A contract weeding service needs a small field robot that finds single weeds in a row crop and sprays only those. Its crews now walk the rows with hand sprayers, which is slow and wets healthy plants. The robot drives itself along a row with the crop between its wheels. It turns at the headland and travels between farms on a trailer.

The company builds and repairs its own equipment, so a fitter must be able to change a failed unit in the field with hand tools. Anyone walking beside the robot must be able to stop it at once. It must stay put on a slope without power, yet two people must be able to push it home when it is dead. Liquid is refilled by hand, away from the electrics. The operator's 15 inch laptop (336 x 245 mm closed) rides on the robot, open and within reach. This is a middle-priced working tool: dependable, but not lavish.

| Need | Target or limit |
|---|---|
| Robots built a year | 5 |
| Ground treated in one pass, without gaps | at least 900 mm wide |
| Width of a single spot | at most 150 mm |
| Plants that pass untouched | 150 mm tall, in a lane 400 mm wide |
| Working speed | 3.5 km/h |
| Liquid carried | 10 kg |
| Pressure the liquid parts hold | 3 bar |
| Work on one charge | 2.5 h |
| Supply | 24 V, 1200 W continuous for the drives |
| Slope, soft soil | 15 % |
| Turning, firm ground | on the spot |
| Push down on the spraying end | 150 N |
| Control electronics | IP54 |
| Mass without liquid | 120 kg |
| Length, width, height | 1700 x 1200 x 1400 mm |

## Design

**What the field asks of each wheel**

I size the drives for 147 kg: 137 kg from adding up my estimates for the assemblies, plus 10 kg of liquid. That is 360 N on each wheel. A 15 % slope takes 216 N and soft soil perhaps as much again, so each wheel, of 185 mm radius, needs 432 / 4 x 0.185 = 20 N m.

Turning is harder. Steered wheels would scrub less, but they add four pivots and four more drives above the crop. I drive the left and right wheels at different speeds instead. With a track of 770 and a wheelbase of 820 mm, a turn on the spot takes 360 x 0.73 x 0.185, or 48 to 49 N m a wheel, times the tyres' friction. At 0.8 that is 38 to 39 N m, and this sets the drive.

**Four motors that stay out of the row**

A gearmotor with brake and encoder is 237 mm long. Laid along the axle from the gear case's inner face, it would end 23 mm from the robot's middle, in the crop. A chain from a motor at the leg's top would need tensioning and guarding. So the motor stands upright inside the leg, and a bevel pair turns the corner at the axle.

The motor gives 0.8 N m at 3000 rpm. A 40:1 gearhead and bevels of 20 and 30 teeth make 60:1. At 85 % efficiency the wheel gets 0.8 x 60 x 0.85 = 40.8 N m, which I rate at 40, and 50 rpm gives 3.5 km/h. The driver limits the peak to 70 N m. At the gear's mean radius of 32 mm that is 2.2 kN on the teeth, or 2.3 kN with the separating force. The gearhead, with taper roller bearings, is bought for 2.8 kN radial. That this holds near the shaft's end, where the teeth sit, is to be tested.

The spring brake holds 1 N m at the motor, so 60 N m at the wheel, against 10 N m on the slope. A hand lever through the leg's cover releases it for pushing.

**Legs and frame**

Two 100 x 50 x 2 stainless cross beams and two 50 x 50 x 2 side rails make the frame. Each leg is two 3 mm laser-cut plates either side of a beam, closed by a folded web and cover. A welded leg would be as stiff, but its fixed fork would have to suit the width of every beam. In a turn, 197 N pushes sideways at the ground. With the wheel's 93 mm offset this puts about 105 N m into the leg's 75 mm wide neck, or 19 MPa. Welded sleeves let the M8 bolts clamp the beams without crushing them.

The frame has no suspension pivot. This keeps it simple, but on rough ground it can stand on two diagonal wheels.

**Seeing a weed in time**

The camera looks down from 445 mm. If its 100 degree lens lies across the robot, it sees 2 x 445 x tan 50 = 1060 mm of ground, beneath the cable trays. It sits 844 mm ahead of the nozzles, which leaves 0.87 s at full speed to recognise a plant and open a valve.

**Spots instead of a band**

One moving nozzle would have to reach several weeds at once. Ten fixed nozzles at 100 mm pitch need no motion. Each has a 30 degree cone and stands 187 mm up, so it wets 2 x 187 x tan 15 = 100 mm, just its own lane. Each valve is normally closed and sits directly over its nozzle, so little liquid can dribble after it shuts. A master valve cuts the whole feed.

The boom slides on a folded stainless column from this setting to 50 mm above it. A rubber buffer on a 100 mm post, welded to the column's foot, ends its way down. On the foot itself the buffer would let the nozzles sink to 87 mm, into the plants, where the spots shrink to 47 mm and leave gaps. Screw heads running in slots take the moment, and two hand knobs clamp the height. With 150 N on the nozzle bar and a boom of about 7.5 kg, the moment is 150 x 0.447 + 73 x 0.347 = 92 N m. Over the 236 mm between the guide screws that is 390 N, which a round head puts on a 3 mm line of the slot's straight edge. The boom must be lifted by its handle, over its centre of mass; lifted at the nozzle bar it jams.

**Liquid and air**

A single 10 litre tank with an electric pump needs draining in place and puts the pump in the chemical. Two bought 5 litre pressure sprayers lift out for filling and rinsing away from the electrics. A small compressor holds 1.8 to 2.2 bar in them, and their hand pumps remain if it fails.

**Power, electronics and cables**

Two 12.8 V, 50 Ah lithium iron phosphate batteries in series sit low between the wheels, outside the rails. The electronics share one gasketed cabinet on rubber mounts, with the boom's valve outputs in a smaller box behind it. The laptop stands on the cabinet's lid. Motor, brake and encoder leads leave each leg by a grommet and run in a tray. A loom and a hose hang in loops to the boom, so that it can move.

Four stop buttons, one on each side, and a radio stop take off the drives' torque, set the brakes and shut every valve.

**Making five a year**

No moulding tool pays at this number. Plates, boxes and brackets are laser-cut and folded, which asks for constant thickness and real bend radii. Tubes and slotted aluminium bars are sawn and drilled. Gear cases, manifold and nozzle blocks are milled from aluminium; shafts, hubs and the gear cases' caps are turned. The bottle holders and the signal tower's foot have shapes that would take many setups, so they are printed in nylon powder. Wheels, gearmotors, bevel gears, bearings, valves, sprayers and electrics are bought.

**Assembly and repair**

Sleeves and flanges are welded first. Each leg is laid open against its beam and closed by its last plate. Wheels, shelves, deck and batteries follow, then manifold and compressor, the cabinet with its wired mounting plate, the bottles and the boom. The batteries are connected last. With wheel and cover off, a gear case and its motor unscrew and drop out downward while the leg stays on the beam. Whether hand tools suffice in the field is to be tried.

**Check against the brief**

The model that follows has no lighter parts yet to bring its mass down to the limit. The buyer's answer on the mass holds up its release.

- Yearly number: met in the choice of processes; not costed.
- Treated width: 1000 mm, met with overlap only above the working height. At that height, the boom's lowest, the spots just meet on flat ground, so gaps there are to be tested. The crew must clamp the boom above it for overlap; spots under 100 mm are given up.
- Spot width: met, 100 to 127 mm over the boom's travel.
- Plants: the lane is met, 485 mm. The height is met, 187 mm at the boom's lowest setting.
- Speed: 3.5 km/h at the motor's rated speed, with nothing left for tyre squat and slip, so not shown until measured under load.
- Liquid: met, 5 kg in each bottle.
- 3 bar: to be tested.
- Running time: 1280 Wh / 450 W = 2.8 h. The 450 W is an assumed average, so to be tested.
- Supply: met for current. 1200 W is 50 A at 24 V, behind 125 A fuses. The heat of batteries and drivers at that load is to be tested.
- Slope: met on paper on four wheels, 20 of 40 N m; on two diagonal ones it takes all 40. The soil's drag is to be tested.
- Turning: not shown. Four evenly loaded wheels at friction 0.8 need 39 of 40 N m, with almost no margin. More grip or a heavier-laden wheel goes over the rating and draws on the peak for those seconds; how long the motors bear that is to be worked out. On two diagonal wheels the need doubles to about 78 N m, above the peak; the robot must then roll on and turn in an arc. This miss stays open until an axle can pivot or the drives are stronger.
- 150 N push: not shown. The pressure on the slots' edges is to be worked out. The knobs' grip and the twist of the boom's slotted bar are to be tested.
- IP54: to be tested on cabinet and valve box. The battery boxes are only splash covers, and the laptop is unprotected.
- Mass: missed, about 137 kg against 120. The four legs with their drives are the heaviest group and the first place to save. In aluminium their plates, webs and covers would save only about 9 kg and make softer legs, so will the buyer take a robot of 137 kg?
- Size: met, 1500 x 1040 x 1245 mm with a pump handle drawn up. Lashing points for the trailer must still be added.
- Laptop: met, open 772 mm up, 190 mm in from the left side.
- Stopping: within reach on every side; the stopping distance is to be worked out and tested. Buttons stand at front, left, right and rear, in series. Without the one on the cabinet's right wall, anyone walking on that side would rely on the front one or the radio. Like the left one, it is 700 mm up and 240 mm in from the robot's side.
- Pushing when dead: the levers free the brakes, but the push then turns four 60:1 gear trains; to be tested.

design.py (build123d, millimetres) builds the pieces and their assembly, and ends with product, the parts list, where each made piece names the folder of its shop programs. Its other words: bodies: what moves as one, the first standing still; joins: how the copies of a body hold; joints: a tree, each at 0 in the pose drawn; holds_by: the pair that keeps a setting, or hand, or load; stops: copies that meet at the end of a range; couples: gears, screws, belts and cables; rolls: how it runs on the floor; cables: drawn only; order: each copy with the way it comes from, and how far; show: about six seconds of the product at work; along: threaded on before the wire is fixed; carries: the load of its use; yearly: how many are made in a year; spec: the ratings, loads, sizes and flows of such a product; drives: what moves each axis; tools: tool points with their payload; unit: two parts of one bought reducer or screw. Part 1 of 5:

FILE: design.py
"""Spot-spraying field robot: four skid-steered wheels, two pressure bottles, a boom of ten nozzles.

x runs across the robot (+x is its left), y from the bottles, which lead, to the boom, z up.
"""
from math import acos, atan2, cos, degrees, hypot, radians, sin, tan

from build123d import *


# ---- Washers to ISO 7089 and ISO 7093: outside, bore, thickness
PLAIN_5, PLAIN_8, LARGE_5, LARGE_6 = (10, 5.3, 1), (16, 8.4, 1.6), (15, 5.3, 1.2), (18, 6.4, 1.6)

# ---- Wheels
AXLE_Z, HALF_BASE, HALF_TRACK = 185, 410, 385
TYRE_W, CARCASS_R, LUGS = 96, 172, 14
TYRE_CROWN = CARCASS_R - 7  # inside
LUG = [(-7, -8, 167.5, 184.9), (19, 0, 167, 184.9), (36, 3, 163, 182.5), (44.5, 4, 148, 179), (49, 4.5, 158, 174)]  # sections: across, round, root radius, top radius
RIM_R, RIM_T, RIM_HOLE = 118, 1.5, 56.6
NAVE = (-2, 1)  # its two faces, from the wheel's middle
RIM_FACE = [(76, NAVE[1], 5), (79, 15, 7), (97, 17, 5), (99, 33, 7), (114, 35, 5), (RIM_R, 39)]  # 8 inch bead seat
WHEEL_PCD, VALVE_R, VALVE_ANGLE, VALVE_D = 100, 88, -30, 9
BOLT_HOLE, BOLT_BOSS_R, BOLT_BOSS_H, BOLT_CONE, WHEEL_BOLT_L = 13, 16, 4.5, 60, 18  # raised seats for M12 x 1.5 cone bolts

# ---- Frame
BEAM_L, BEAM_W, BEAM_H, BEAM_TOP, TUBE_WALL, TUBE_R = 890, 100, 50, 535, 2, 4
RAIL_X, RAIL_W, RAIL_FLANGE_T = 295, 50, 8
BOLT_X, BOLT_Z = (254, 338, 396), BEAM_TOP - BEAM_H / 2
SLEEVE_D, SLEEVE_WALL, SLEEVE_PLAY = 14, 2.5, 0.25  # welded into both walls and dressed flush
SPARE_NUTS = [(0, -23), (0, 23)]  # a mounting place in the middle of the front beam, plugged by two screws
RIVET_NUT_HOLE, STANDOFF_HOLE, CLINCH_HOLE = 9, 4.2, {4: 5.4, 5: 6.4, 6: 8.7}
DECK_T, DECK_X, DECK_Y = 4, 320, (-320, 345)
DECK_TOP = BEAM_TOP + DECK_T
RAIL_NUT_Y, DECK_NOTCH, AIR_HOLE, AIR_HOLE_D = (-270, 0, 270), (238, -295), (262, -150), 12
DECK_SLOT, DECK_SLOT_PITCH, DECK_SLOT_ROWS = (76, 7), 28, (-278, 215, 290)
BEND_R = {1.5: 1.5, 2: 2, 3: 4}  # inside radius for each sheet thickness

# ---- Leg; its origin is where the motor's axis meets the axle, +x toward the wheel
LEG_X, PLATE_T, COVER_T = 292, 3, 1.5
LEG_IN, LEG_OUT, LEG_FOOT = -40, 35, -55
LEG_TOP = BEAM_TOP - AXLE_Z
LEG_NECK = LEG_TOP - BEAM_H
LEG_HALF = BEAM_W / 2 + PLATE_T
CASE_X, CASE_Z = (-32, 60), (-50, 60)
PLATE_OUTLINE = [(LEG_IN, LEG_FOOT, 3), (CASE_X[1], LEG_FOOT, 6), (CASE_X[1], CASE_Z[1], 4), (LEG_OUT, 70, 5), (LEG_OUT, 178, 20), (126, 282, 15), (126, LEG_TOP, 3),
                 (-52, LEG_TOP, 3), (-52, LEG_NECK, 2), (LEG_IN, LEG_NECK)]
CASE_SCREWS = [(x, z) for x in (-8, 20) for z in (-38, 38)]
WEB_SCREWS, WEB_TOP, WEB_FLANGE_Z, WEB_FLANGE = [(0, 202), (0, 270)], LEG_NECK - 1, (186, 286), 47
WEB_FOOT_SCREWS = [(51, -35), (51, 35)]  # the web's foot brings the wheel's side load up from the gear case
COVER_SCREWS, COVER_FLANGE = [(-30, 75), (-30, 280)], 22
COVER_X = LEG_IN - 2 * COVER_T - 0.5
PORT_Z, PORT_D = 140, 36
TRAY_L, TRAY_W, TRAY_H, TRAY_Z, TRAY_SLOT_PITCH = 708, 76, 72, 276, 36
STRAP_Z, STRAP_W, STRAP_HOLES = 150, 24, (-25, 25, 75, 105)
STRAP_MIDDLE = (STRAP_HOLES[0] + STRAP_HOLES[-1]) / 2

# ---- Wheel drive, along the leg's x
MODULE, GEAR_TEETH, PINION_TEETH, FACE_WIDTH, BACKLASH, GEARHEAD_RATIO = 2.5, 30, 20, 13, 0.3, 40
CAVITY_D, CAVITY_END, PINION_HOLE, PINION_HOLE_END, LEAD_IN = 80, 41, 56, 26, 0.5
INNER_BEARING, OUTER_BEARING = (20, 42, 12, 27), (25, 52, 15, 33.6)  # 6004 and 6205: bore, outside, width, inner ring
INNER_BEARING_X, GEAR_X, GEAR_END, OUTER_BEARING_X, SLEEVE_X, HUB_X = -35.5, 20, 39, 43, 58, 70
SHAFT_X, SHAFT_END = -35, 95
SHAFT_PROFILE = [(9.4, SHAFT_X), (10.005, SHAFT_X + 1), (10.005, -23.5), (13, -23.5), (13, -22), (15.5, -19.5), (15.5, GEAR_X), (12.505, GEAR_X),
                 (12.505, SLEEVE_X + 1), (12.485, SLEEVE_X + 2), (12.485, SHAFT_END - 1), (11.9, SHAFT_END)]  # k5 under the bearings and the gear, f7 under the hub
KEY_W, KEY_H, KEYSEAT_W, KEYSEAT_DEPTH, KEYWAY_TO = 8, 7, 7.98, 4, 15.8  # DIN 6885, P9 in the shaft
# The keys are of form B and bear over their whole length: at 70 N m, 104 MPa in the gear, 85 in the hub and 117 in the pinion.
GEAR_KEY, HUB_KEY, PINION_KEY = (29.5, 18), (84, 22), (40.8, 25)  # middle and length; each seat is one width longer
CAP_T, CAP_PCD, SEAL_CAP_T, SEAL_CAP_PCD, SEAL = 6, 90, 9, 66, (32, 47, 7)
CAP_OUTSIDE = [(49, 0), (49.5, 0.5), (49.5, CAP_T), (39.98, CAP_T), (39.98, 8.4), (39.4, 9), (25, 9), (25, 14), (24.5, 14.5)]
SEAT_GRIP = 0.006  # the bearings' outer rings sit in K7 bores, between the caps
SHIM, SHIM_SEAT = (41.8, 30, 0.5), 1.8  # DIN 988, chosen to leave the shaft 0.2 of end float
CAP_BORE = [(21.5, 14.5), (21 - SEAT_GRIP / 2, 14), (21 - SEAT_GRIP / 2, SHIM_SEAT), (18, SHIM_SEAT), (18, 1.5)]
SEAL_CAP_OUTSIDE = [(39.5, SEAL_CAP_T), (40, SEAL_CAP_T - 0.5), (40, 0), (25.98, 0), (25.98, -1.5), (25.5, -2)]
SEAL_CAP_BORE = [(24, SEAL_CAP_T), (23.5, SEAL_CAP_T - 0.5), (23.5, 2), (22, 2), (22, -2)]
HUB_D, HUB_FLANGE_D, HUB_FLANGE, HUB_L, HUB_CAP_PCD, HUB_CAP_T = 56, 124, (9, 21), 26, 40, 6
LOCK_WASHER = (15, 8.4, 0.8)  # DIN 6798, pressed flat
GEARHEAD_FLANGE, GEARHEAD_SCREW, MOTOR_D = 62, 25, 60
GEARHEAD_Z, MOTOR_Z, BRAKE_Z, ENCODER_Z, ENCODER_TOP = CASE_Z[1], 140, 245, 277, 297
# The pinion pushes the gearhead's shaft aside with 1300 N at the rated torque and 2280 N at the peak; two taper roller bearings 32005 carry that.
OUTPUT_D, OUTPUT_BEARING, OUTPUT_BEARING_Z = 16, (25, 47, 15, 36), (60, 79)
PINION_Z, PINION_END, PINION_HUB, PINION_KEY_W, PINION_KEYSEAT, PINION_KEYWAY = 28.2, 55.5, 36, 5, 5, 10.3  # seat and keyway: from the axis
PINION_SCREW_Z = PINION_END - 6  # the set screw bears on the key
MESH_SHIM = (22, OUTPUT_D, 0.5)  # DIN 988, chosen to set the backlash
PLUG_X, PLUGS = -35.5, {"brake": (9, 253), "motor": (0, 200), "encoder": (-9, 281)}  # y and z; they face the leg's cover
LEVER_Z, LEVER_T, LEVER_W, LEVER_RING, LEVER_R, LEVER_SWING = 271, 3, 8, (48, 36), 64, 25  # the brake's hand release

# ---- Batteries
SHELF_X, SHELF_W, SHELF_L, SHELF_Z, SHELF_T, SHELF_LIP = RAIL_X + RAIL_W / 2, 198, 316, 352, 2, 28
SHELF_SCREW_Y, SHELF_SCREW_Z = (-144, -48, 48, 144), 524
BOX_X, TUB_FOOT, TUB_MOUTH, TUB_H, TUB_WALL = 421, (166, 272), (174, 280), 186, 3
LID_Z, LID_SKIRT, LID_ROOF = 170, 50, 268
LID_HOOD, LID_RIB_Y, LID_NOTCH = 116, (80, 120), (66, 45)  # the notches in the sides start at this x and y
LEAD_SLOT, LEAD_Z = (16, 9), 232  # passes a cable lug, and no finger
BATTERY, POLE_AT, PAD_T = (138, 229, 208), (35, -85), 20
HOLD_BAR, HOLD_Y, HOLD_ROD_L, CATCH_Z = (25, 268, 3), 122, 230, 178  # two rods draw a bar down on the battery
BELT_W = 25  # lid and shelf leave room for a transport belt

# ---- Bottles
BOTTLE_X, BOTTLE_Y, BOTTLE_D, HOLDER_FLOOR, HOLDER_H, HOLDER_WALL = 320, -420, 172, 12, 66, 4
BOTTLE_Z = BEAM_TOP + HOLDER_FLOOR
HOLDER_SCREWS, HOLDER_RECESS = [(x, y) for x in (-38, 38) for y in (-15, 35)], 5.5
SHOULDER_Z, COLLAR_Z, CAP_Z, HANDLE_Z, HANDLE_TOP, PUMP_STROKE = 234, 306, 346, 390, 498, 200
OUTLET_Y, RELIEF_AT, RELIEF_STUD = 70, (70, 0, 300), 12  # M14 x 1.5, 60 over the liquid of a full bottle
AIR_TEE_H, AIR_BRANCH, AIR_ANGLES = 36, (24, 18), (15, -40)
BAND_H, BAND_RIDGES, HOLDER_RIDGES, EYE_ANGLE = 46, (0, 14, 29, 44), (34, 44, 54), 222

# ---- Cabinet and valve box; the origin of each is the middle of its underside
BOX_T, MOUNT_H, MOUNT_AT, SPACER_D, SPACER_WALL, SPACER_H = 2, 20, 190, 16, 4.5, 6
CABINET, CABINET_RIM, CABINET_Y, CABINET_Z = (500, 500, 204), 30, 130, DECK_TOP + MOUNT_H
CABINET_LID_SCREWS = [(x, y) for x in (-120, 120) for y in (-233, 233)] + [(-233, -135), (233, -135)]
VALVE_BOX, VALVE_BOX_RIM, VALVE_BOX_X = (160, 200, 114), 25, -170
VALVE_BOX_Y = CABINET_Y + CABINET[1] / 2 + SPACER_H + VALVE_BOX[1] / 2
VALVE_BOX_LID_SCREWS = [(0, -83), (0, 83)]
VALVE_BOX_TIES, LINK_Z, LOOM_Z = [(x, z) for x in (-45, 45) for z in (30, 88)], 70, 60
GLAND_PLATE, GLAND_PLATE_Z, GLAND_PLATE_SCREWS = (156, 72), 52, [(y, z) for y in (-68, 68) for z in (-26, 26)]
LID_H, LID_LAP = 18, 3
GASKET_T, GASKET_W, LID_STOP, SEALING_WASHER = 3, 10, (9, 5.3, 2), (11, 5, 1.5)  # the lid is drawn down on its stops, and squeezes the foam by a third
PLATE_GASKET_T, PLATE_GASKET_SQUEEZED, GLAND_WINDOW = 1.5, 1.25, (116, 40)
FILTER, FILTER_HOLE, FAN_DEPTH, FAN_AT, VENT_AT = 116, 92, 38, (22, 86), (10, 50)
VENT_H, VENT_FLUE, VENT_BAFFLE, VENT_WALL = 16, (70, 7), (84, 11), 1.5  # width and height of the flue and of the plate over it
ENTRY, ENTRY_X, ENTRY_Z, ENTRY_HOLES = (40, 72), 215, 94, [(x, z) for z in (-22, 0, 22) for x in (-10, 10)]
GLAND_HOLE, BUTTON_HOLE, GROMMET_HOLE = 16.2, 22.3, 16
GLANDS = {"right plus": ((-228, -250, 177), (0, -1, 0)), "right minus": ((-228, -250, 150), (0, -1, 0)), "left plus": ((228, -250, 177), (0, -1, 0)),
          "left minus": ((228, -250, 150), (0, -1, 0)), "compressor": ((160, -250, 132), (0, -1, 0)), "master valve": ((-170, -250, 50), (0, -1, 0)),
          "camera": ((20, 0, 0), (0, 0, -1)), "lamps": ((-20, 0, 0), (0, 0, -1)), "front stop": ((-70, -250, 150), (0, -1, 0))}  # one lead in each
SMA_D, SMA_HOLE, SMA_L = 6.35, 6.6, 10  # bulkhead sockets for the antennas, 1/4-36
ANTENNA_SOCKETS = [((160 + 16 * k, 250, 150), (0, 1, 0)) for k in range(5)]
STOP_BUTTONS = [((250, -160, 140), (1, 0, 0)), ((120, 250, 150), (0, 1, 0)), ((-250, 156, 140), (-1, 0, 0))]  # left, rear, right
ISOLATOR = ((-250, -200, 38), (-1, 0, 0))
CHARGE_SOCKET, DATA_SOCKET = ((250, -30, 150), (1, 0, 0)), ((250, 60, 150), (1, 0, 0))
PANEL, PANEL_T = 420, 2
PANEL_TOP = BOX_T + SPACER_H + PANEL_T
UNITS = {"Motor driver": ((130, 130, 28), [(-120, -110), (120, -110)]), "Contactor": ((50, 50, 60), [(0, -160)]), "Power block": ((76, 44, 34), [(0, -75)]),
         "Shunt regulator": ((70, 50, 30), [(0, 62)]), "Vision computer": ((110, 100, 60), [(125, 42)])}  # size and places
EAR, EAR_T = 7, 3
DIN_Y, DIN_L, DIN_SCREW_X = 162, 390, 186
MODULES = {"Safety relay": (45, 95, -133), "Fuse terminals": (62, 55, -78), "Converter": (40, 90, -22), "Controller": (72, 60, 39), "Receiver": (54, 60, 107),
           "Stop receiver": (23, 95, 147), "Compressor relay": (16, 70, 168)}  # width, height, x
BOARD, BOARD_T, BOARD_LIFT, BOARD_AT = (130, 90), 1.6, 10, (-130, 42)
BOARD_HOLES = [(x, y) for x in (-60, 0, 60) for y in (-40, 40)]
BOARD_OUTPUTS = [(x, y) for y in (-37, 37) for x in (-45, -30, -15, 15, 30, 45)]
BOARD_POWER, BOARD_BUS = (-58, 18), (58, 20)

# ---- Mast, tower and laptop
POST, POST_Y, POST_Z, POST_SCREW_Z, POST_GAP = 20, 362, (612, 1012), (632, 732), SPACER_H
POST_X = CABINET[0] / 2 + POST_GAP + POST / 2
BAR_W, BAR_T, PUCK_X, STUB_X = 36, 5, (-110, -12, 86), (-196, 196)
TOWER_X, TOWER_Y, TOWER_D, POLE_D, POLE_Z, LAMP_Z, LAMP_H = -280, -62, 38, 34, (745, 965), 1012, 34
FOOT_W, FOOT_TOP, FOOT_SCREWS, FOOT_CABLE_Z = 53, 790, [(-15, 712), (-100, 725), (-100, 660)], 715
FOOT_SEAT, BACKING, BACKING_AT = 14, (114, 110, 4), (-57, 700)  # a plate inside spreads the tower's load over the wall
TOWER_GLAND, GLAND_ROOM, FOOT_DRAIN = ((BOX_T - CABINET[0] / 2, TOWER_Y - CABINET_Y, FOOT_CABLE_Z - CABINET_Z), (1, 0, 0)), 28, 8  # its nut lies in the foot
LAPTOP, LAPTOP_AT, LAPTOP_LID, LAPTOP_LEAN = (245, 336, 22), (88, 178), 214, 5
LAPTOP_PAD, LAPTOP_PADS = (40, 3), [(x, y) for x in (25, 135) for y in (-120, 120)]

# ---- Compressor and manifold
CASE, CASE_AT, CASE_LID_H, CASE_WALL = (320, 104, 96), (30, -190), 28, 3
CASE_LID_SCREWS = [(x, y) for x in (-150, 150) for y in (-42, 42)]
INSERT = (6, 5, 10)  # brass, in the case's corners
FRONT_STOP = ((-120, -CASE[1] / 2, 61), (0, -1, 0))
CASE_LEADS = {"master valve": (20, 70), "front stop": (5, 61)}  # y and z of their holes
ELBOW_SLOT = (-9, 42, 22)  # x, length, width: the manifold drops in with its outlet elbow tightened
NIPPLE_D, NIPPLE_L, COCK_AXIS, COCK_L = 14, 122, 23, 55  # the cocks stand outside the case's ends
COMPRESSOR_X, COMPRESSOR_FEET, COMPRESSOR_AXIS = 15, [(x, y) for x in (-45, 45) for y in (-40, 40)], 64
MANIFOLD, MANIFOLD_SCREWS = (100, 50, 40), [(-30, -16), (30, 16)]
CASE_FLOOR_SCREWS = [(x, y) for x in (-125, 125) for y in (-36, 36)]
GALLERY_Z, SEAT_Z, ORIFICE, CAVITY_DRILL, CAVITY_THREAD, CARTRIDGE_L = 24, 20, 3, 11, 13.5, 12  # M12 x 1 cartridge
NOSE_RING, NOSE_GROOVE, SEAT_H, TIP_T = (5, 1.5), 1.15, 2.8, 1.5  # the cartridge's nose seals on the cavity's floor and carries the seat
PORT_DRILL, PORT_DEPTH, PORT_THREAD, STUD_L = 9, 14, 12, 10  # M10 x 1 ports
HOSE_D, HOSE_X, CLIP_Y, CARRIER_CLIP_X, CLIP_LOOP, CLIP_T = 13, -215, (-100, 160), -245, (20, 12), 3  # clips of the feed hose

# ---- Camera and lamps under the deck
CAMERA, CAMERA_Y, CAMERA_DROP, CAMERA_SCREW_Y = 44, 10, 34, 14
LIGHT_Y, LIGHT_L, LIGHT_SCREW_X = (-100, 80), 280, 150

# ---- Boom
COLUMN_W, COLUMN_D, COLUMN_Y, COLUMN_TOP, COLUMN_T = 90, 60, 395, 985, 3
COLUMN_FOOT, COLUMN_FOOT_T, COLUMN_SCREWS, COLUMN_SLEEVE = 160, 5, [(x, y) for x in (-64, 64) for y in (-22, 32)], (10, 7, BEAM_H - TUBE_WALL)
LIFT, KNOB_Y, KNOB_Z, KNOB_SLOT = (0, 50), 423, (850, 908), 8.8
GUIDE_Z, GUIDE_SLOT, GUIDE_PLAY = 672, 13.6, 1.2  # screw heads run in slots and take the boom's moment
BUFFER, BUFFER_GIVE = (20, 16.8, 22), 10  # a rubber foot ends the boom's way down, and the slots run on by what it gives
BUFFER_POST = (20, 14, 100)  # outside, bore, length; it holds the buffer up, so that the boom stops at its working height
LIFT_HANDLE = (117, 140, 40, 5)  # hole spacing, length, height, seat; on the carrier, over the boom's centre of mass
CHEEK_T, CHEEK_TIES, CHEEK_ANGLE, CHEEK_ANGLE_HOLES = 5, [(497, 690), (497, 445)], 40, (28, 16)
CHEEK_GAP = COLUMN_W - 2 * COLUMN_T - 2 * CHEEK_T - GUIDE_PLAY
CHEEK_X = -COLUMN_W / 2 + COLUMN_T
PROFILE, PROFILE_BORE = 20, 4.2
SLOT = [(3.1, 10), (3.1, 8.2), (5.5, 8.2), (5.5, 6.6), (2.8, 3.9)]  # half of a slot 6
CARRIER_L, CARRIER_Y, CARRIER_Z = 720, 770, 435
ARM_X, ARM_Z, NOZZLE_BAR_L, NOZZLE_BAR_Z = 350, 445, 960, 383
UPRIGHT_Y, UPRIGHT_Z, UPRIGHT_L, HANGER_L, NOZZLE_PITCH, NOZZLES = 890, 202, 300, 256, 100, 10
ARM_L = UPRIGHT_Y - CARRIER_Y - PROFILE
NOZZLE_X = [(k - (NOZZLES - 1) / 2) * NOZZLE_PITCH for k in range(NOZZLES)]
ANGLE, ANGLE_T, ANGLE_L, ANGLE_HOLES, ANGLE_TAB = 28, 3, 20, (10, 15), (7, 6.1, 1.6)  # two tabs key the bracket into the bar's slot
BLOCK, BLOCK_Z, BLOCK_AXIS = (28, 48, 40), 205, -26
BLOCK_SCREW_Z, BLOCK_TAP = (8, 32), (4.2, 11, 14)  # two M5 screws from behind, through the upright: drill, thread depth, drilled depth
SPLITTER_L, SPLITTER_PITCH, SPLITTER_SCREW_X = 220, 18, 102

X, Y, Z, SUB = Vector(1, 0, 0), Vector(0, 1, 0), Vector(0, 0, 1), Mode.SUBTRACT
STANDING = (Align.CENTER, Align.CENTER, Align.MIN)


# ======== Features; each works on the part being built

def facing(point, way):
    """The place at a point whose z axis points one way."""
    return Plane(Vector(point), z_dir=Vector(way)).location


def circle_of(diameter, count, first=0):
    return [(diameter / 2 * cos(radians(first + 360 * k / count)), diameter / 2 * sin(radians(first + 360 * k / count))) for k in range(count)]


def both(size):
    return (-size / 2, size / 2)


def outline(points, plane=Plane.XY):
    """A sketch through corners (u, v), or (u, v, radius) where they are rounded."""
    with BuildSketch(plane) as sketch:
        Polygon(*[p[:2] for p in points], align=None)
        for p in points:
            if len(p) > 2:
                fillet(sketch.vertices().sort_by_distance((p[0], p[1], 0))[0], p[2])
    return sketch.sketch


def oblong(plane, us, vs, r=0):
    with BuildSketch(plane) as sketch:
        with Locations((sum(us) / 2, sum(vs) / 2)):
            RectangleRounded(us[1] - us[0], vs[1] - vs[0], r) if r else Rectangle(us[1] - us[0], vs[1] - vs[0])
    return sketch.sketch


def across(axis, at):
    """The sketch plane square to an axis: (y, z) for X, (x, z) for Y, (x, y) for Z."""
    return Plane.YZ.offset(at) if axis == X else Plane.XZ.offset(-at) if axis == Y else Plane.XY.offset(at)


def prism(points, axis, span, mode=Mode.ADD):
    extrude(outline(points, across(axis, span[0])), amount=span[1] - span[0], dir=axis, mode=mode)


def block(xs, ys, zs, r=0, axis=Z, mode=Mode.ADD):
    """A block whose edges along one axis are rounded."""
    us, vs, span = (ys, zs, xs) if axis == X else (xs, zs, ys) if axis == Y else (xs, ys, zs)
    extrude(oblong(across(axis, span[0]), us, vs, r), amount=span[1] - span[0], dir=axis, mode=mode)


def taper(*levels, mode=Mode.ADD):
    """A loft through rounded oblongs (z, width, length, radius)."""
    loft([oblong(across(Z, z), both(w), both(l), r) for z, w, l, r in levels], ruled=True, mode=mode)


def turn(points, mode=Mode.ADD):
    """Revolves corners (radius, z) about z."""
    revolve(outline(points, Plane.XZ), Axis.Z, mode=mode)


def rods(starts, way, d, length, mode=Mode.ADD):
    with Locations(*[facing(p, way) for p in starts]):
        Cylinder(d / 2, length, align=STANDING, mode=mode)


def rod(start, way, d, length, mode=Mode.ADD):
    rods([start], way, d, length, mode)


def bores(starts, way, d, depth):
    rods(starts, way, d, depth, SUB)


def tapped(starts, way, d, thread, drill, depth):
    """Blind holes, threaded for part of their depth."""
    bores(starts, way, drill, depth)
    bores(starts, way, d, thread)


def hexagon(af, zs, mode=Mode.ADD):
    prism(circle_of(af / cos(radians(30)), 6), Z, zs, mode)


def slots(axis, span, centres, length, width, angle=0, mode=SUB):
    with BuildSketch(across(axis, span[0])) as sketch:
        with Locations(*centres):
            SlotOverall(length, width, rotation=angle)
    extrude(sketch.sketch, amount=span[1] - span[0], dir=axis, mode=mode)


def setback(t):
    """From the outside corner of a bend to where the sheet is flat again."""
    return BEND_R[t] + t


def flange(corner, out, up, t, span, height, shape=None):
    """A square bend and its leg. corner: on the bend's outside corner line; out: away from the base; up: the way the leg rises;
    span: along the bend; shape: the leg's further corners (along, up), if it is no plain oblong."""
    along, back = Vector(*(abs(v) for v in out.cross(up))), setback(t)
    centre = Vector(corner) + (up - out) * back + along * span[0]
    root = Face(Wire.make_polygon([centre - up * back, centre - up * (back - t), centre - up * (back - t) + along * (span[1] - span[0]), centre - up * back + along * (span[1] - span[0])]))
    revolve(root, Axis(centre, out.cross(up)), 90)
    plane = Plane(Vector(corner), x_dir=along, z_dir=along.cross(up))
    shape = shape or [(span[1], height, 2), (span[0], height, 2)]
    extrude(outline([(span[0], back), (span[1], back), *shape], plane), amount=t, dir=-out)


def pan(width, length, height, t):
    """A floor with four sides folded up; the end sides lap the corners."""
    back = setback(t)
    xs, ys = both(width - 2 * back), both(length - 2 * back)
    block(xs, ys, (0, t))
    for s in (-1, 1):
        for out, at, span, half in ((X, width / 2, ys, length / 2 - t - 0.2), (Y, length / 2, xs, width / 2)):
            flange(out * (s * at), out * s, Z, t, span, height, [(span[1], back + 1), (half, back + 1), (half, height), (-half, height), (-half, back + 1), (span[0], back + 1)])


# ======== Frame

def holder_nuts():
    """Where the bottle holders are screwed to the top of the front beam."""
    return [(s * BOTTLE_X + x, BOTTLE_Y + HALF_BASE + y) for s in (-1, 1) for x, y in HOLDER_SCREWS]


def front_beam_nuts():
    return holder_nuts() + SPARE_NUTS


def beam_tube():
    block(both(BEAM_L), both(BEAM_W), (-BEAM_H, 0), TUBE_R, X)
    block(both(BEAM_L), both(BEAM_W - 2 * TUBE_WALL), (TUBE_WALL - BEAM_H, -TUBE_WALL), TUBE_R - TUBE_WALL, X, SUB)
    bores([(s * x, -BEAM_W / 2, -BEAM_H / 2) for s in (-1, 1) for x in BOLT_X], Y, SLEEVE_D + SLEEVE_PLAY, BEAM_W)


def make_front_beam():
    with BuildPart() as beam:
        beam_tube()
        bores([(x, y, 0) for x, y in front_beam_nuts()], -Z, RIVET_NUT_HOLE, TUBE_WALL)
    return beam.part


def make_rear_beam():
    with BuildPart() as beam:
        beam_tube()
        bores([(x, y, 0) for x, y in COLUMN_SCREWS], -Z, COLUMN_SLEEVE[0] + 0.2, TUBE_WALL)
        bores([(x, y, 0) for x, y in COLUMN_SCREWS], -Z, 6.6, BEAM_H)
    return beam.part


def make_ring(outside, bore, length):
    with BuildPart() as ring:
        rod((0, 0, 0), Z, outside, length)
        bores([(0, 0, 0)], Z, bore, length)
    return ring.part


def make_crush_sleeve():
    return make_ring(SLEEVE_D, SLEEVE_D - 2 * SLEEVE_WALL, BEAM_W)


def make_beam_cap():
    with BuildPart() as cap:
        block(both(BEAM_H), both(BEAM_W), (0, 4), TUBE_R)
        chamfer(cap.faces().sort_by(Axis.Z)[-1].edges(), 1.5)
        block(both(BEAM_H - 2 * TUBE_WALL), both(BEAM_W - 2 * TUBE_WALL), (-16, 0), 3)
        block(both(BEAM_H - 9), both(BEAM_W - 9), (-16, 0), 2, mode=SUB)
    return cap.part


RAIL_L = 2 * (HALF_BASE - LEG_HALF - RAIL_FLANGE_T)


def make_side_rail():
    with BuildPart() as rail:
        block(both(RAIL_W), both(RAIL_L), (-BEAM_H, 0), TUBE_R, Y)
        block(both(RAIL_W - 2 * TUBE_WALL), both(RAIL_L), (TUBE_WALL - BEAM_H, -TUBE_WALL), TUBE_R - TUBE_WALL, Y, SUB)
        bores([(0, y, 0) for y in RAIL_NUT_Y], -Z, RIVET_NUT_HOLE, TUBE_WALL)
        bores([(RAIL_W / 2, y, SHELF_SCREW_Z - BEAM_TOP) for y in SHELF_SCREW_Y], -X, RIVET_NUT_HOLE, TUBE_WALL)
    return rail.part


def make_rail_flange():
    pitch = BOLT_X[1] - BOLT_X[0]
    with BuildPart() as plate:
        block(both(pitch + 28), both(BEAM_H), (0, RAIL_FLANGE_T), 4)
        bores([(x, 0, 0) for x in both(pitch)], Z, 9, RAIL_FLANGE_T)
    return plate.part


def mount_places():
    return [(x, CABINET_Y + y) for x in both(2 * MOUNT_AT) for y in both(2 * MOUNT_AT)]


def deck_nuts():
    """Clinch nuts for the camera's bracket, the lamps and the hose clips, which all come off from below."""
    return [(0, CAMERA_Y + y) for y in both(2 * CAMERA_SCREW_Y)] + [(x, y) for y in LIGHT_Y for x in both(2 * LIGHT_SCREW_X)] + [(HOSE_X - CLIP_LOOP[0], y) for y in CLIP_Y]


def make_deck():
    with BuildPart() as deck:
        side = [(DECK_NOTCH[0], DECK_Y[0], 4), (*DECK_NOTCH, 4), (DECK_X, DECK_NOTCH[1], 4), (DECK_X, DECK_Y[1], 6)]
        prism(side + [(-x, y, r) for x, y, r in side[::-1]], Z, (0, DECK_T))
        bores([(*AIR_HOLE, 0)], Z, AIR_HOLE_D, DECK_T)
        slots(Z, (0, DECK_T), [(k * DECK_SLOT_PITCH, y) for y, n in zip(DECK_SLOT_ROWS, (7, 7, 4)) for k in range(-n, n + 1)], *DECK_SLOT, -40)
        slots(Z, (0, DECK_T), [(0, CABINET_Y)], 76, 36)  # for the floor glands
        bores([(s * RAIL_X, y, 0) for s in (-1, 1) for y in RAIL_NUT_Y] + [(x, y, 0) for x, y in mount_places()], Z, 6.6, DECK_T)
        bores([(CASE_AT[0] + x, CASE_AT[1] + y, 0) for x, y in MANIFOLD_SCREWS + CASE_FLOOR_SCREWS], Z, 5.5, DECK_T)
        bores([(x, y, 0) for x, y in deck_nuts()], Z, CLINCH_HOLE[5], DECK_T)
        slots(Z, (0, DECK_T), [(CASE_AT[0] + ELBOW_SLOT[0], CASE_AT[1])], *ELBOW_SLOT[1:])
    return deck.part


def tray_nuts():
    return [(-TRAY_W / 2, s * (HALF_BASE - y), AXLE_Z + STRAP_Z - TRAY_Z) for s in (-1, 1) for y in STRAP_HOLES[2:]]


def make_cable_tray():
    back, ends = setback(COVER_T), both(TRAY_L)
    with BuildPart() as tray:
        block(both(TRAY_W - 2 * back), ends, (0, COVER_T))
        for s in (-1, 1):
            flange((s * TRAY_W / 2, 0, 0), X * s, Z, COVER_T, ends, TRAY_H)
        slots(X, (TRAY_W / 2 - COVER_T, TRAY_W / 2), [(k * TRAY_SLOT_PITCH, TRAY_H / 2 + 2) for k in range(-8, 9)], 52, 8, 55)
        slots(Z, (0, COVER_T), [(0, 4 * k * TRAY_SLOT_PITCH) for k in range(-2, 3)], 40, 8)  # drains
        bores(tray_nuts(), X, CLINCH_HOLE[5], COVER_T)
    return tray.part


def make_tray_strap():
    with BuildPart() as strap:
        block(both(STRAP_HOLES[-1] - STRAP_HOLES[0] + 24), both(STRAP_W), (0, PLATE_T), 4)
        bores([(y - STRAP_MIDDLE, 0, 0) for y in STRAP_HOLES], Z, 5.5, PLATE_T)
    return strap.part


# ======== Legs

def make_leg_plate(ported=False):
    with BuildPart() as plate:
        prism(PLATE_OUTLINE, Z, both(PLATE_T))
        for points, d in (([(x - LEG_X, BOLT_Z - AXLE_Z) for x in BOLT_X], 9), (CASE_SCREWS, 6.6), (WEB_SCREWS, 5.5), (COVER_SCREWS, CLINCH_HOLE[4])):
            bores([(x, z, -PLATE_T / 2) for x, z in points], Z, d, PLATE_T)
        if ported:
            bores([(0, PORT_Z, -PLATE_T / 2)], Z, PORT_D, PLATE_T)
    return plate.part


def make_ported_leg_plate():
    return make_leg_plate(True)


def make_leg_web():
    half, back, (z0, z1), inside = BEAM_W / 2, setback(PLATE_T), WEB_FLANGE_Z, LEG_OUT - PLATE_T
    side = [(half - 0.5, CASE_Z[1] + back), (half - 0.5, z0 - 4), (half - back - 2, z0 - 4), (half - back - 2, z0), (half - back, z0), (half - back, WEB_TOP)]
    with BuildPart() as web:
        prism(side + [(-y, z) for y, z in side[::-1]], X, (inside, LEG_OUT))
        for s in (-1, 1):
            flange((LEG_OUT, s * half, 0), Y * s, -X, PLATE_T, (z0, z1), WEB_FLANGE)
        flange((inside, 0, CASE_Z[1]), -Z, X, PLATE_T, both(2 * side[0][0]), CASE_X[1] - inside)
        bores([(x, -half, z) for x, z in WEB_SCREWS], Y, CLINCH_HOLE[5], BEAM_W)
        bores([(x, y, CASE_Z[1]) for x, y in WEB_FOOT_SCREWS], Z, 6.6, PLATE_T)
    return web.part


def make_leg_cover():
    half, span = LEG_HALF + COVER_T, (LEG_FOOT, LEG_NECK - 1)
    with BuildPart() as cover:
        block((COVER_X, COVER_X + COVER_T), both(2 * (half - setback(COVER_T))), span)
        for s in (-1, 1):
            flange((COVER_X, s * half, 0), Y * s, X, COVER_T, span, COVER_FLANGE)
        bores([(x, -half, z) for x, z in COVER_SCREWS], Y, 4.5, 2 * half)
        bores([(COVER_X, y, STRAP_Z) for y in STRAP_HOLES[:2]], X, CLINCH_HOLE[5], COVER_T)
        reach = LEVER_W / 2 / cos(radians(LEVER_SWING)) - COVER_X * tan(radians(LEVER_SWING))
        block((COVER_X, COVER_X + COVER_T), (-LEVER_W / 2 - 1.5, round(reach) + 1), (LEVER_Z - 1, LEVER_Z + LEVER_T + 1), 1, X, SUB)  # for the brake lever
    return cover.part


def gearhead_screws():
    return [(x, y) for x in both(2 * GEARHEAD_SCREW) for y in both(2 * GEARHEAD_SCREW)]


CASE_TAPS = {4: (3.3, 9, 12), 5: (4.2, 11, 14), 6: (5, 12, 15.5)}  # drill, thread depth, drilled depth


def make_gear_case():
    """It is packed with grease; both caps and the gearhead are bedded in sealant.
    With wheel and cover off and its ten screws out, it drops from the leg with the gearmotor on it."""
    def taps(starts, way, d):
        tapped(starts, way, d, CASE_TAPS[d][1], CASE_TAPS[d][0], CASE_TAPS[d][2])

    with BuildPart() as case:
        block(CASE_X, both(BEAM_W), CASE_Z)
        bores([(CASE_X[0], 0, 0)], X, CAVITY_D, CAVITY_END - CASE_X[0])
        bores([(CAVITY_END, 0, 0)], X, OUTER_BEARING[1] - SEAT_GRIP, CASE_X[1] - CAVITY_END)
        bores([(0, 0, CASE_Z[1])], -Z, PINION_HOLE, CASE_Z[1] - PINION_HOLE_END)
        for start, way, d in (((CASE_X[0], 0, 0), X, CAVITY_D), ((CASE_X[1], 0, 0), -X, OUTER_BEARING[1] - SEAT_GRIP), ((0, 0, CASE_Z[1]), -Z, PINION_HOLE)):
            with Locations(facing(start, way)):
                Cone(d / 2 + LEAD_IN, d / 2, LEAD_IN, align=STANDING, mode=SUB)
        taps([(CASE_X[0], y, z) for y, z in circle_of(CAP_PCD, 4, 45)], X, 4)
        taps([(CASE_X[1], y, z) for y, z in circle_of(SEAL_CAP_PCD, 4, 45)], -X, 5)
        taps([(x, y, CASE_Z[1]) for x, y in gearhead_screws()], -Z, 5)
        taps([(x, y, CASE_Z[1]) for x, y in WEB_FOOT_SCREWS], -Z, 6)
        for s in (-1, 1):
            taps([(x, s * BEAM_W / 2, z) for x, z in CASE_SCREWS], Y * -s, 6)
    return case.part


def make_bearing_cap():
    with BuildPart() as cap:
        turn([(0, 0), *CAP_OUTSIDE, *CAP_BORE, (0, CAP_BORE[-1][1])])
        bores([(x, y, 0) for x, y in circle_of(CAP_PCD, 4, 45)], Z, 4.5, CAP_T)
    return cap.part


def make_seal_cap():
    with BuildPart() as cap:
        turn(SEAL_CAP_OUTSIDE + SEAL_CAP_BORE[::-1])
        bores([(x, y, 0) for x, y in circle_of(SEAL_CAP_PCD, 4, 45)], Z, 5.5, SEAL_CAP_T)
    return cap.part


SHAFT_TAP = (6.8, 18, 23)  # M8: drill, thread depth, drilled depth


def make_wheel_shaft():
    with BuildPart() as shaft:
        turn([(0, SHAFT_X), *SHAFT_PROFILE, (0, SHAFT_END)])
        for middle, length in (GEAR_KEY, HUB_KEY):
            slots(X, (OUTER_BEARING[0] / 2 - KEYSEAT_DEPTH, 20), [(0, middle)], length + KEY_W, KEYSEAT_W, 90)
        tapped([(0, 0, SHAFT_END)], -Z, 8, SHAFT_TAP[1], SHAFT_TAP[0], SHAFT_TAP[2])
    return shaft.part


def collar_profile(length):
    """Outside and bore of a ring on the wheel shaft, with its lead-ins."""
    r, bore = SEAL[0] / 2, OUTER_BEARING[0] / 2 + 0.05
    return [(r - 0.3, 0), (r, 0.3), (r, length - 1), (r - 0.4, length)], [(bore + 0.3, length), (bore, length - 0.3), (bore, 0)]


def make_collar(length):
    outside, bore = collar_profile(length)
    with BuildPart() as collar:
        turn(outside + bore)
    return collar.part


def make_gear_spacer():
    return make_collar(OUTER_BEARING_X - GEAR_END)


def make_seal_sleeve():
    return make_collar(HUB_X - SLEEVE_X)


HUB_OUTSIDE = [(HUB_D / 2 - 4.5, 0), (HUB_D / 2 - 4, 0.5), (HUB_D / 2 - 4, HUB_FLANGE[0]), (HUB_FLANGE_D / 2 - 0.5, HUB_FLANGE[0]), (HUB_FLANGE_D / 2, HUB_FLANGE[0] + 0.5),
               (HUB_FLANGE_D / 2, HUB_FLANGE[1] - 0.5), (HUB_FLANGE_D / 2 - 0.5, HUB_FLANGE[1]), (HUB_D / 2, HUB_FLANGE[1]), (HUB_D / 2, HUB_L - 1), (HUB_D / 2 - 1, HUB_L)]
HUB_BORE = [(OUTER_BEARING[0] / 2, HUB_L), (OUTER_BEARING[0] / 2, 0.6), (OUTER_BEARING[0] / 2 + 0.6, 0)]

HUB_TAP = (4.2, 9, 12)  # M5: drill, thread depth, drilled depth


def make_hub():
    with BuildPart() as hub:
        turn(HUB_OUTSIDE + HUB_BORE)
        block((0, KEYWAY_TO), both(KEY_W), (0, HUB_L), mode=SUB)
        bores([(x, y, 0) for x, y in circle_of(WHEEL_PCD, 4)], Z, 12, HUB_L)
        tapped([(x, y, HUB_L) for x, y in circle_of(HUB_CAP_PCD, 6, 30)], -Z, 5, HUB_TAP[1], HUB_TAP[0], HUB_TAP[2])
    return hub.part


def make_hub_cap():
    with BuildPart() as cap:
        rod((0, 0, 0), Z, HUB_D - 2, HUB_CAP_T)
        bores([(0, 0, 0)], Z, 9, HUB_CAP_T)
        bores([(x, y, 0) for x, y in circle_of(HUB_CAP_PCD, 6, 30)], Z, 5.5, HUB_CAP_T)
    return cap.part


def mirrored(points):
    """The same corners on the other side of the wheel's middle, in the opposite order."""
    return [(p[0], -p[1], *p[2:]) for p in points[::-1]]


def rim_back():
    """The corners of the tyre side: one thickness off the visible face."""
    ways = [atan2(b[1] - a[1], b[0] - a[0]) for a, b in zip(RIM_FACE, RIM_FACE[1:])]
    corners = []
    for p, a, b in zip(RIM_FACE, ways[:1] + ways, ways + ways[-1:]):
        reach = RIM_T / cos((b - a) / 2)
        corners.append((p[0] + reach * sin((a + b) / 2), p[1] - reach * cos((a + b) / 2), *[r + (RIM_T if b > a else -RIM_T) for r in p[2:]]))
    return corners


def valve_place():
    return circle_of(2 * VALVE_R, 1, VALVE_ANGLE)[0]


def cone_r(z):
    """The radius of a wheel bolt's cone, so far above the edge of its hole."""
    return BOLT_HOLE / 2 + z * tan(radians(BOLT_CONE / 2))


def make_wheel_rim():
    """Drop-centre rim and nave. The seats stand clear of the hub, and their spring keeps the bolts tight."""
    back, r, top = rim_back()[1:], BOLT_BOSS_R, NAVE[1] + BOLT_BOSS_H
    with BuildPart() as boss:
        turn([(r - 2, NAVE[0]), (r, NAVE[0]), (r, NAVE[1]), (r - BOLT_BOSS_H, top), (cone_r(BOLT_BOSS_H), top), (cone_r(0), NAVE[1]), (cone_r(0), 0), (r - 4, 0)])
    with BuildPart() as rim:
        turn([(RIM_HOLE / 2, NAVE[1]), *RIM_FACE, *back[::-1], *mirrored(back[::-1]), *mirrored(RIM_FACE[1:]), (RIM_FACE[0][0], NAVE[0], RIM_FACE[0][2]), (RIM_HOLE / 2, NAVE[0])])
        bores([(x, y, NAVE[0]) for x, y in circle_of(WHEEL_PCD, 4)], Z, 2 * r - 2, NAVE[1] - NAVE[0])
        with Locations(*circle_of(WHEEL_PCD, 4)):
            add(boss.part)
        bores([(*valve_place(), 8)], Z, VALVE_D, 12)
    return rim.part


def make_wheel_bolt():
    neck, tip = -0.5 / tan(radians(BOLT_CONE / 2)), -WHEEL_BOLT_L - 1
    with BuildPart() as bolt:
        turn([(0, tip), (5.2, tip), (6, tip + 0.8), (6, neck), (cone_r(5), 5), (0, 5)])
        hexagon(17, (5, 14))
    return bolt.part


def make_tyre():
    """3.50-8 tractor tyre about z, with staggered chevron lugs."""
    half, bead = TYRE_W / 2, rim_back()[2:]
    seat = (bead[0][0] + (bead[1][0] - bead[0][0]) * 0.3, bead[0][1] + (bead[1][1] - bead[0][1]) * 0.3)
    outside = [seat, bead[1], bead[2], bead[3][:2], (132, half - 1, 20), (166, half - 2, 22), (CARCASS_R, 18, 30)]
    inside = [(TYRE_CROWN, 16, 26), (159, half - 9, 17), (135, half - 7, 15), (112, seat[1] + 3, 6)]
    with BuildPart() as lug:
        loft([outline([(root, -8), (top, -5), (top, 5), (root, 8)], Plane.XY.offset(z).rotated((0, 0, angle))) for z, angle, root, top in LUG], ruled=True)
    with BuildPart() as tyre:
        turn(outside + mirrored(outside) + mirrored(inside) + inside)
        add([lug.part.rotate(Axis.Z, 360 * k / LUGS) for k in range(LUGS)] + [lug.part.mirror(Plane.XY).rotate(Axis.Z, 360 * (k + 0.5) / LUGS) for k in range(LUGS)])
    return tyre.part


def make_inner_tube():
    """Blown up against the tyre's crown, with its bent valve"""
    x, y = valve_place()
    outside = [(106, -18, 5), (135, -40, 14), (158, -38, 16), (TYRE_CROWN + 0.3, -15, 26)]
    inside = [(107.2, -17.4, 4), (135.3, -38.8, 13), (157.2, -36.9, 15), (TYRE_CROWN - 0.9, -14.8, 25)]
    with BuildPart() as tube:
        turn(outside + mirrored(outside))
        rod((x, y, 0), Vector(x, y, 0), 8, 19)
        rod((x, y, -5), Z, VALVE_D, 42)
        turn(inside + mirrored(inside), SUB)
    return tube.part


def make_bevel(teeth, mate, bore, key, hub_d, span):
    """A straight bevel gear about z with its cone's apex at the origin, a keyway toward +x and, toward -x, a tooth gap in the gear or a tooth on the pinion."""
    cone, far = atan2(teeth, mate), MODULE * hypot(teeth, mate) / 2
    near = 1 - FACE_WIDTH / far
    spot = lambda k, out: (k * (far * sin(cone) + out * cos(cone)), k * (far * cos(cone) - out * sin(cone)))
    pitch_r, angle = MODULE * teeth / 2 / cos(cone), radians(20)
    involute = lambda r: tan(acos(min(pitch_r * cos(angle) / r, 1))) - acos(min(pitch_r * cos(angle) / r, 1))
    half_gap = lambda r: (radians(180) * MODULE / 4 + BACKLASH / 4) / pitch_r + involute(r) - involute(pitch_r)
    flank = [(r * cos(half_gap(r)) - pitch_r, r * sin(half_gap(r))) for r in (pitch_r + k * MODULE for k in (-1.3, -0.7, 0.2, 1.25))]
    gaps = []
    for k in (near - 0.06, 1.04):
        with BuildSketch(Plane((spot(k, 0)[0], 0, spot(k, 0)[1]), x_dir=(cos(cone), 0, -sin(cone)), z_dir=(sin(cone), 0, cos(cone)))) as gap:
            with BuildLine():
                upper, lower = [(k * u, k * v) for u, v in flank], [(k * u, -k * v) for u, v in flank]
                ThreePointArc(*upper[1:])
                Line(upper[-1], lower[-1])
                ThreePointArc(*lower[1:])
                Polyline(lower[1], lower[0], upper[0], upper[1])
            make_face()
        gaps.append(gap.sketch)
    with BuildPart() as cutter:
        loft(gaps, ruled=True)
    heel = spot(1, -1.8 * MODULE)
    with BuildPart() as gear:
        turn([(bore / 2, span[0]), (spot(near, -1.6 * MODULE)[0], span[0]), spot(near, MODULE), spot(1, MODULE), heel, (hub_d / 2, heel[1]), (hub_d / 2, span[1]), (bore / 2, span[1])])
        first = 0 if teeth > mate else 180 / teeth  # the pinion turns a tooth to the gear's gap
        add([cutter.part.rotate(Axis.Z, first + 360 * k / teeth) for k in range(teeth)], mode=SUB)
        block((0, key[1]), both(key[0]), (span[0] - 5, span[1]), mode=SUB)
        if teeth < mate:
            bores([(0, 0, PINION_SCREW_Z)], X, 5, hub_d)
    return gear.part


def make_bevel_gear():
    return make_bevel(GEAR_TEETH, PINION_TEETH, OUTER_BEARING[0], (KEY_W, KEYWAY_TO), 45, (GEAR_X, GEAR_END))


def make_bevel_pinion():
    return make_bevel(PINION_TEETH, GEAR_TEETH, OUTPUT_D, (PINION_KEY_W, PINION_KEYWAY), PINION_HUB, (PINION_Z, PINION_END))


def make_key(width, height, length):
    with BuildPart() as key:
        block((0, height), both(width), both(length))
    return key.part


def make_inner_ring(size):
    return make_ring(size[3], size[0], size[2])


def make_outer_ring(size):
    return make_ring(size[1], size[3] + 0.6, size[2])


def make_shaft_seal():
    r, outside, w = SEAL[0] / 2, SEAL[1] / 2 + 0.1, SEAL[2]
    with BuildPart() as seal:
        turn([(outside, 0), (outside, w), (r + 0.5, w), (r - 0.3, 2.5), (r + 1.5, 1.5), (r + 2.5, w - 2), (outside - 2, w - 2), (outside - 2, 0)])
    return seal.part


def plug(kind):
    """An angled, keyed plug on the gearmotor, which is pulled straight out of the opened leg; its cable leaves downward."""
    y, z = PLUGS[kind]
    block((PLUG_X - 5.5, -24), (y - 5.5, y + 5.5), (z, z + 14), 2)


def make_gearhead():
    face, spigot, journal, seat = GEARHEAD_Z - 3, PINION_HOLE / 2 - 0.02, OUTPUT_BEARING[0] / 2, OUTPUT_BEARING[1] / 2
    low, high = OUTPUT_BEARING_Z
    with BuildPart() as head:
        block(both(GEARHEAD_FLANGE), both(GEARHEAD_FLANGE), (GEARHEAD_Z, GEARHEAD_Z + 8), 5)
        turn([(0, face), (spigot - 0.6, face), (spigot, face + 0.6), (spigot, GEARHEAD_Z + 1), (MOTOR_D / 2, GEARHEAD_Z + 1), (MOTOR_D / 2, MOTOR_Z), (0, MOTOR_Z)])
        turn([(0, face), (journal + 0.1, face), (journal + 0.1, low - 0.5), (seat - 2, low - 0.5), (seat - 2, low), (seat, low), (seat, low + OUTPUT_BEARING[2]),
              (seat - 2, low + OUTPUT_BEARING[2]), (seat - 2, high), (seat, high), (seat, MOTOR_Z), (0, MOTOR_Z)], SUB)
        bores([(x, y, GEARHEAD_Z) for x, y in gearhead_screws()], Z, 5.5, 8)
    return head.part


def make_gearhead_output():
    """Hardened output shaft and planet carrier."""
    r, journal, (middle, length) = OUTPUT_D / 2 - 0.01, OUTPUT_BEARING[0] / 2, PINION_KEY
    end, shoulder, carrier = middle - length / 2, PINION_END + MESH_SHIM[2], OUTPUT_BEARING_Z[1] + OUTPUT_BEARING[2]
    with BuildPart() as output:
        turn([(0, end), (r - 0.5, end), (r, end + 0.5), (r, shoulder), (journal, shoulder), (journal, carrier), (17, carrier), (17, carrier + 0.5), (23, carrier + 0.5),
              (23, MOTOR_Z - 0.2), (6.5, MOTOR_Z - 0.2), (6.5, MOTOR_Z - 26), (0, MOTOR_Z - 26)])
        slots(X, (PINION_KEYSEAT, OUTPUT_D), [(0, middle)], length + PINION_KEY_W, PINION_KEY_W - 0.02, 90)
    return output.part

def make_motor_stator():
    with BuildPart() as stator:
        turn([(5.03, MOTOR_Z), (MOTOR_D / 2, MOTOR_Z), (MOTOR_D / 2, BRAKE_Z), (5.03, BRAKE_Z), (5.03, BRAKE_Z - 12), (16, BRAKE_Z - 12), (16, MOTOR_Z + 12), (5.03, MOTOR_Z + 12)])
        plug("motor")
    return stator.part


def make_motor_rotor():
    """Shaft with sun wheel, magnets, brake disc and code disc."""
    with BuildPart() as rotor:
        rod((0, 0, MOTOR_Z - 25), Z, 10, ENCODER_TOP - MOTOR_Z + 20)
        for d, z0, z1 in ((12, MOTOR_Z - 25, MOTOR_Z - 1), (31, MOTOR_Z + 12.2, BRAKE_Z - 12.2), (42, BRAKE_Z + 2, BRAKE_Z + 6), (30, ENCODER_Z + 8, ENCODER_Z + 9)):
            rod((0, 0, z0), Z, d, z1 - z0)
    return rotor.part


def make_brake():
    """The ends of its window are the lever's stops."""
    half, span = LEVER_W / 2, (LEVER_Z - 0.1, LEVER_Z + LEVER_T + 0.1)
    swung = [tuple(Vector(x, half).rotate(Axis.Z, -LEVER_SWING))[:2] for x in (-LEVER_R, 0)]
    with BuildPart() as brake:
        turn([(22, BRAKE_Z), (MOTOR_D / 2 - 1, BRAKE_Z), (MOTOR_D / 2 - 1, ENCODER_Z), (6, ENCODER_Z), (6, BRAKE_Z + 6.3), (22, BRAKE_Z + 6.3)])
        turn([(r, z) for r, zs in ((LEVER_RING[0] / 2 + 0.1, span), (LEVER_RING[1] / 2 - 0.1, span[::-1])) for z in zs], SUB)
        prism([(0, -half), (-LEVER_R, -half), *swung], Z, span, SUB)
        plug("brake")
    return brake.part


def make_brake_lever():
    """A cam ring that lifts the brake's armature and stays past its crest, so that the robot can be pushed without power; the cams are not drawn"""
    with BuildPart() as lever:
        block((-LEVER_R, 0), both(LEVER_W), (LEVER_Z, LEVER_Z + LEVER_T), 3)
        rod((0, 0, LEVER_Z), Z, LEVER_RING[0], LEVER_T)
        bores([(0, 0, LEVER_Z)], Z, LEVER_RING[1], LEVER_T)
    return lever.part


def make_encoder():
    with BuildPart() as encoder:
        turn([(18, ENCODER_Z), (MOTOR_D / 2 - 2, ENCODER_Z), (MOTOR_D / 2 - 2, ENCODER_TOP, 2), (0, ENCODER_TOP), (0, ENCODER_TOP - 3), (18, ENCODER_TOP - 3)])
        plug("encoder")
    return encoder.part


def make_grommet(hole, wall):
    """Its tapered lip, toward -z, is pushed through the hole."""
    r = hole / 2
    with BuildPart() as grommet:
        turn([(r - 2.5, -2), (r - 0.3, -2), (r + 1, -0.6), (r + 1, 0), (r, 0), (r, wall), (r + 2, wall), (r + 2, wall + 2), (r - 2.5, wall + 2)])
    return grommet.part


# ======== Batteries

def hold_holes(x=0):
    return [(x, y, 0) for y in both(2 * HOLD_Y)]


def make_battery_shelf():
    """Its gussets lap the back and are welded to it; the beads are not drawn"""
    t, back, high = SHELF_T, setback(SHELF_T), BEAM_TOP - SHELF_Z
    xs, ys, half = (back, SHELF_W - back), both(SHELF_L - 2 * back), SHELF_L / 2 - t - 0.2
    with BuildPart() as shelf:
        block(xs, ys, (0, t))
        flange((0, 0, 0), -X, Z, t, ys, high, [(ys[1], back + 1), (half, back + 1), (half, high, 2), (-half, high, 2), (-half, back + 1), (ys[0], back + 1)])
        notch = [(BELT_W / 2, SHELF_LIP, 2), (BELT_W / 2, 9, 2), (-BELT_W / 2, 9, 2), (-BELT_W / 2, SHELF_LIP, 2)]
        flange((SHELF_W, 0, 0), X, Z, t, ys, SHELF_LIP, [(ys[1], SHELF_LIP, 2), *notch, (ys[0], SHELF_LIP, 2)])
        for s in (-1, 1):
            flange((0, s * SHELF_L / 2, 0), Y * s, Z, t, xs, high, [(xs[1], SHELF_LIP, 3), (96, SHELF_LIP, 5), (24, high - 20, 5), (0, high - 20), (0, back + 1), (xs[0], back + 1)])
        bores([(0, y, SHELF_SCREW_Z - SHELF_Z) for y in SHELF_SCREW_Y], X, 6.6, t)
        bores(hold_holes(BOX_X - SHELF_X), Z, CLINCH_HOLE[6], t)
    return shelf.part


def make_battery_tub():
    """With a barb for the lid at each end."""
    w, end = 2 * TUB_WALL, TUB_MOUTH[1] / 2
    with BuildPart() as tub:
        taper((0, *TUB_FOOT, 8), (TUB_H, *TUB_MOUTH, 10))
        for s in (-1, 1):
            prism([(s * (end - 1), CATCH_Z), (s * (end + 1.2), CATCH_Z), (s * (end - 1), TUB_H)], X, both(30))
        taper((TUB_WALL, TUB_FOOT[0] - w, TUB_FOOT[1] - w, 5), (TUB_H, TUB_MOUTH[0] - w, TUB_MOUTH[1] - w, 7), mode=SUB)
        bores(hold_holes(), Z, 6.6, TUB_WALL)
        bores([(x, end, TUB_WALL + PAD_T + 3) for x in both(100)], -Y, 6, 10)  # drains
    return tub.part
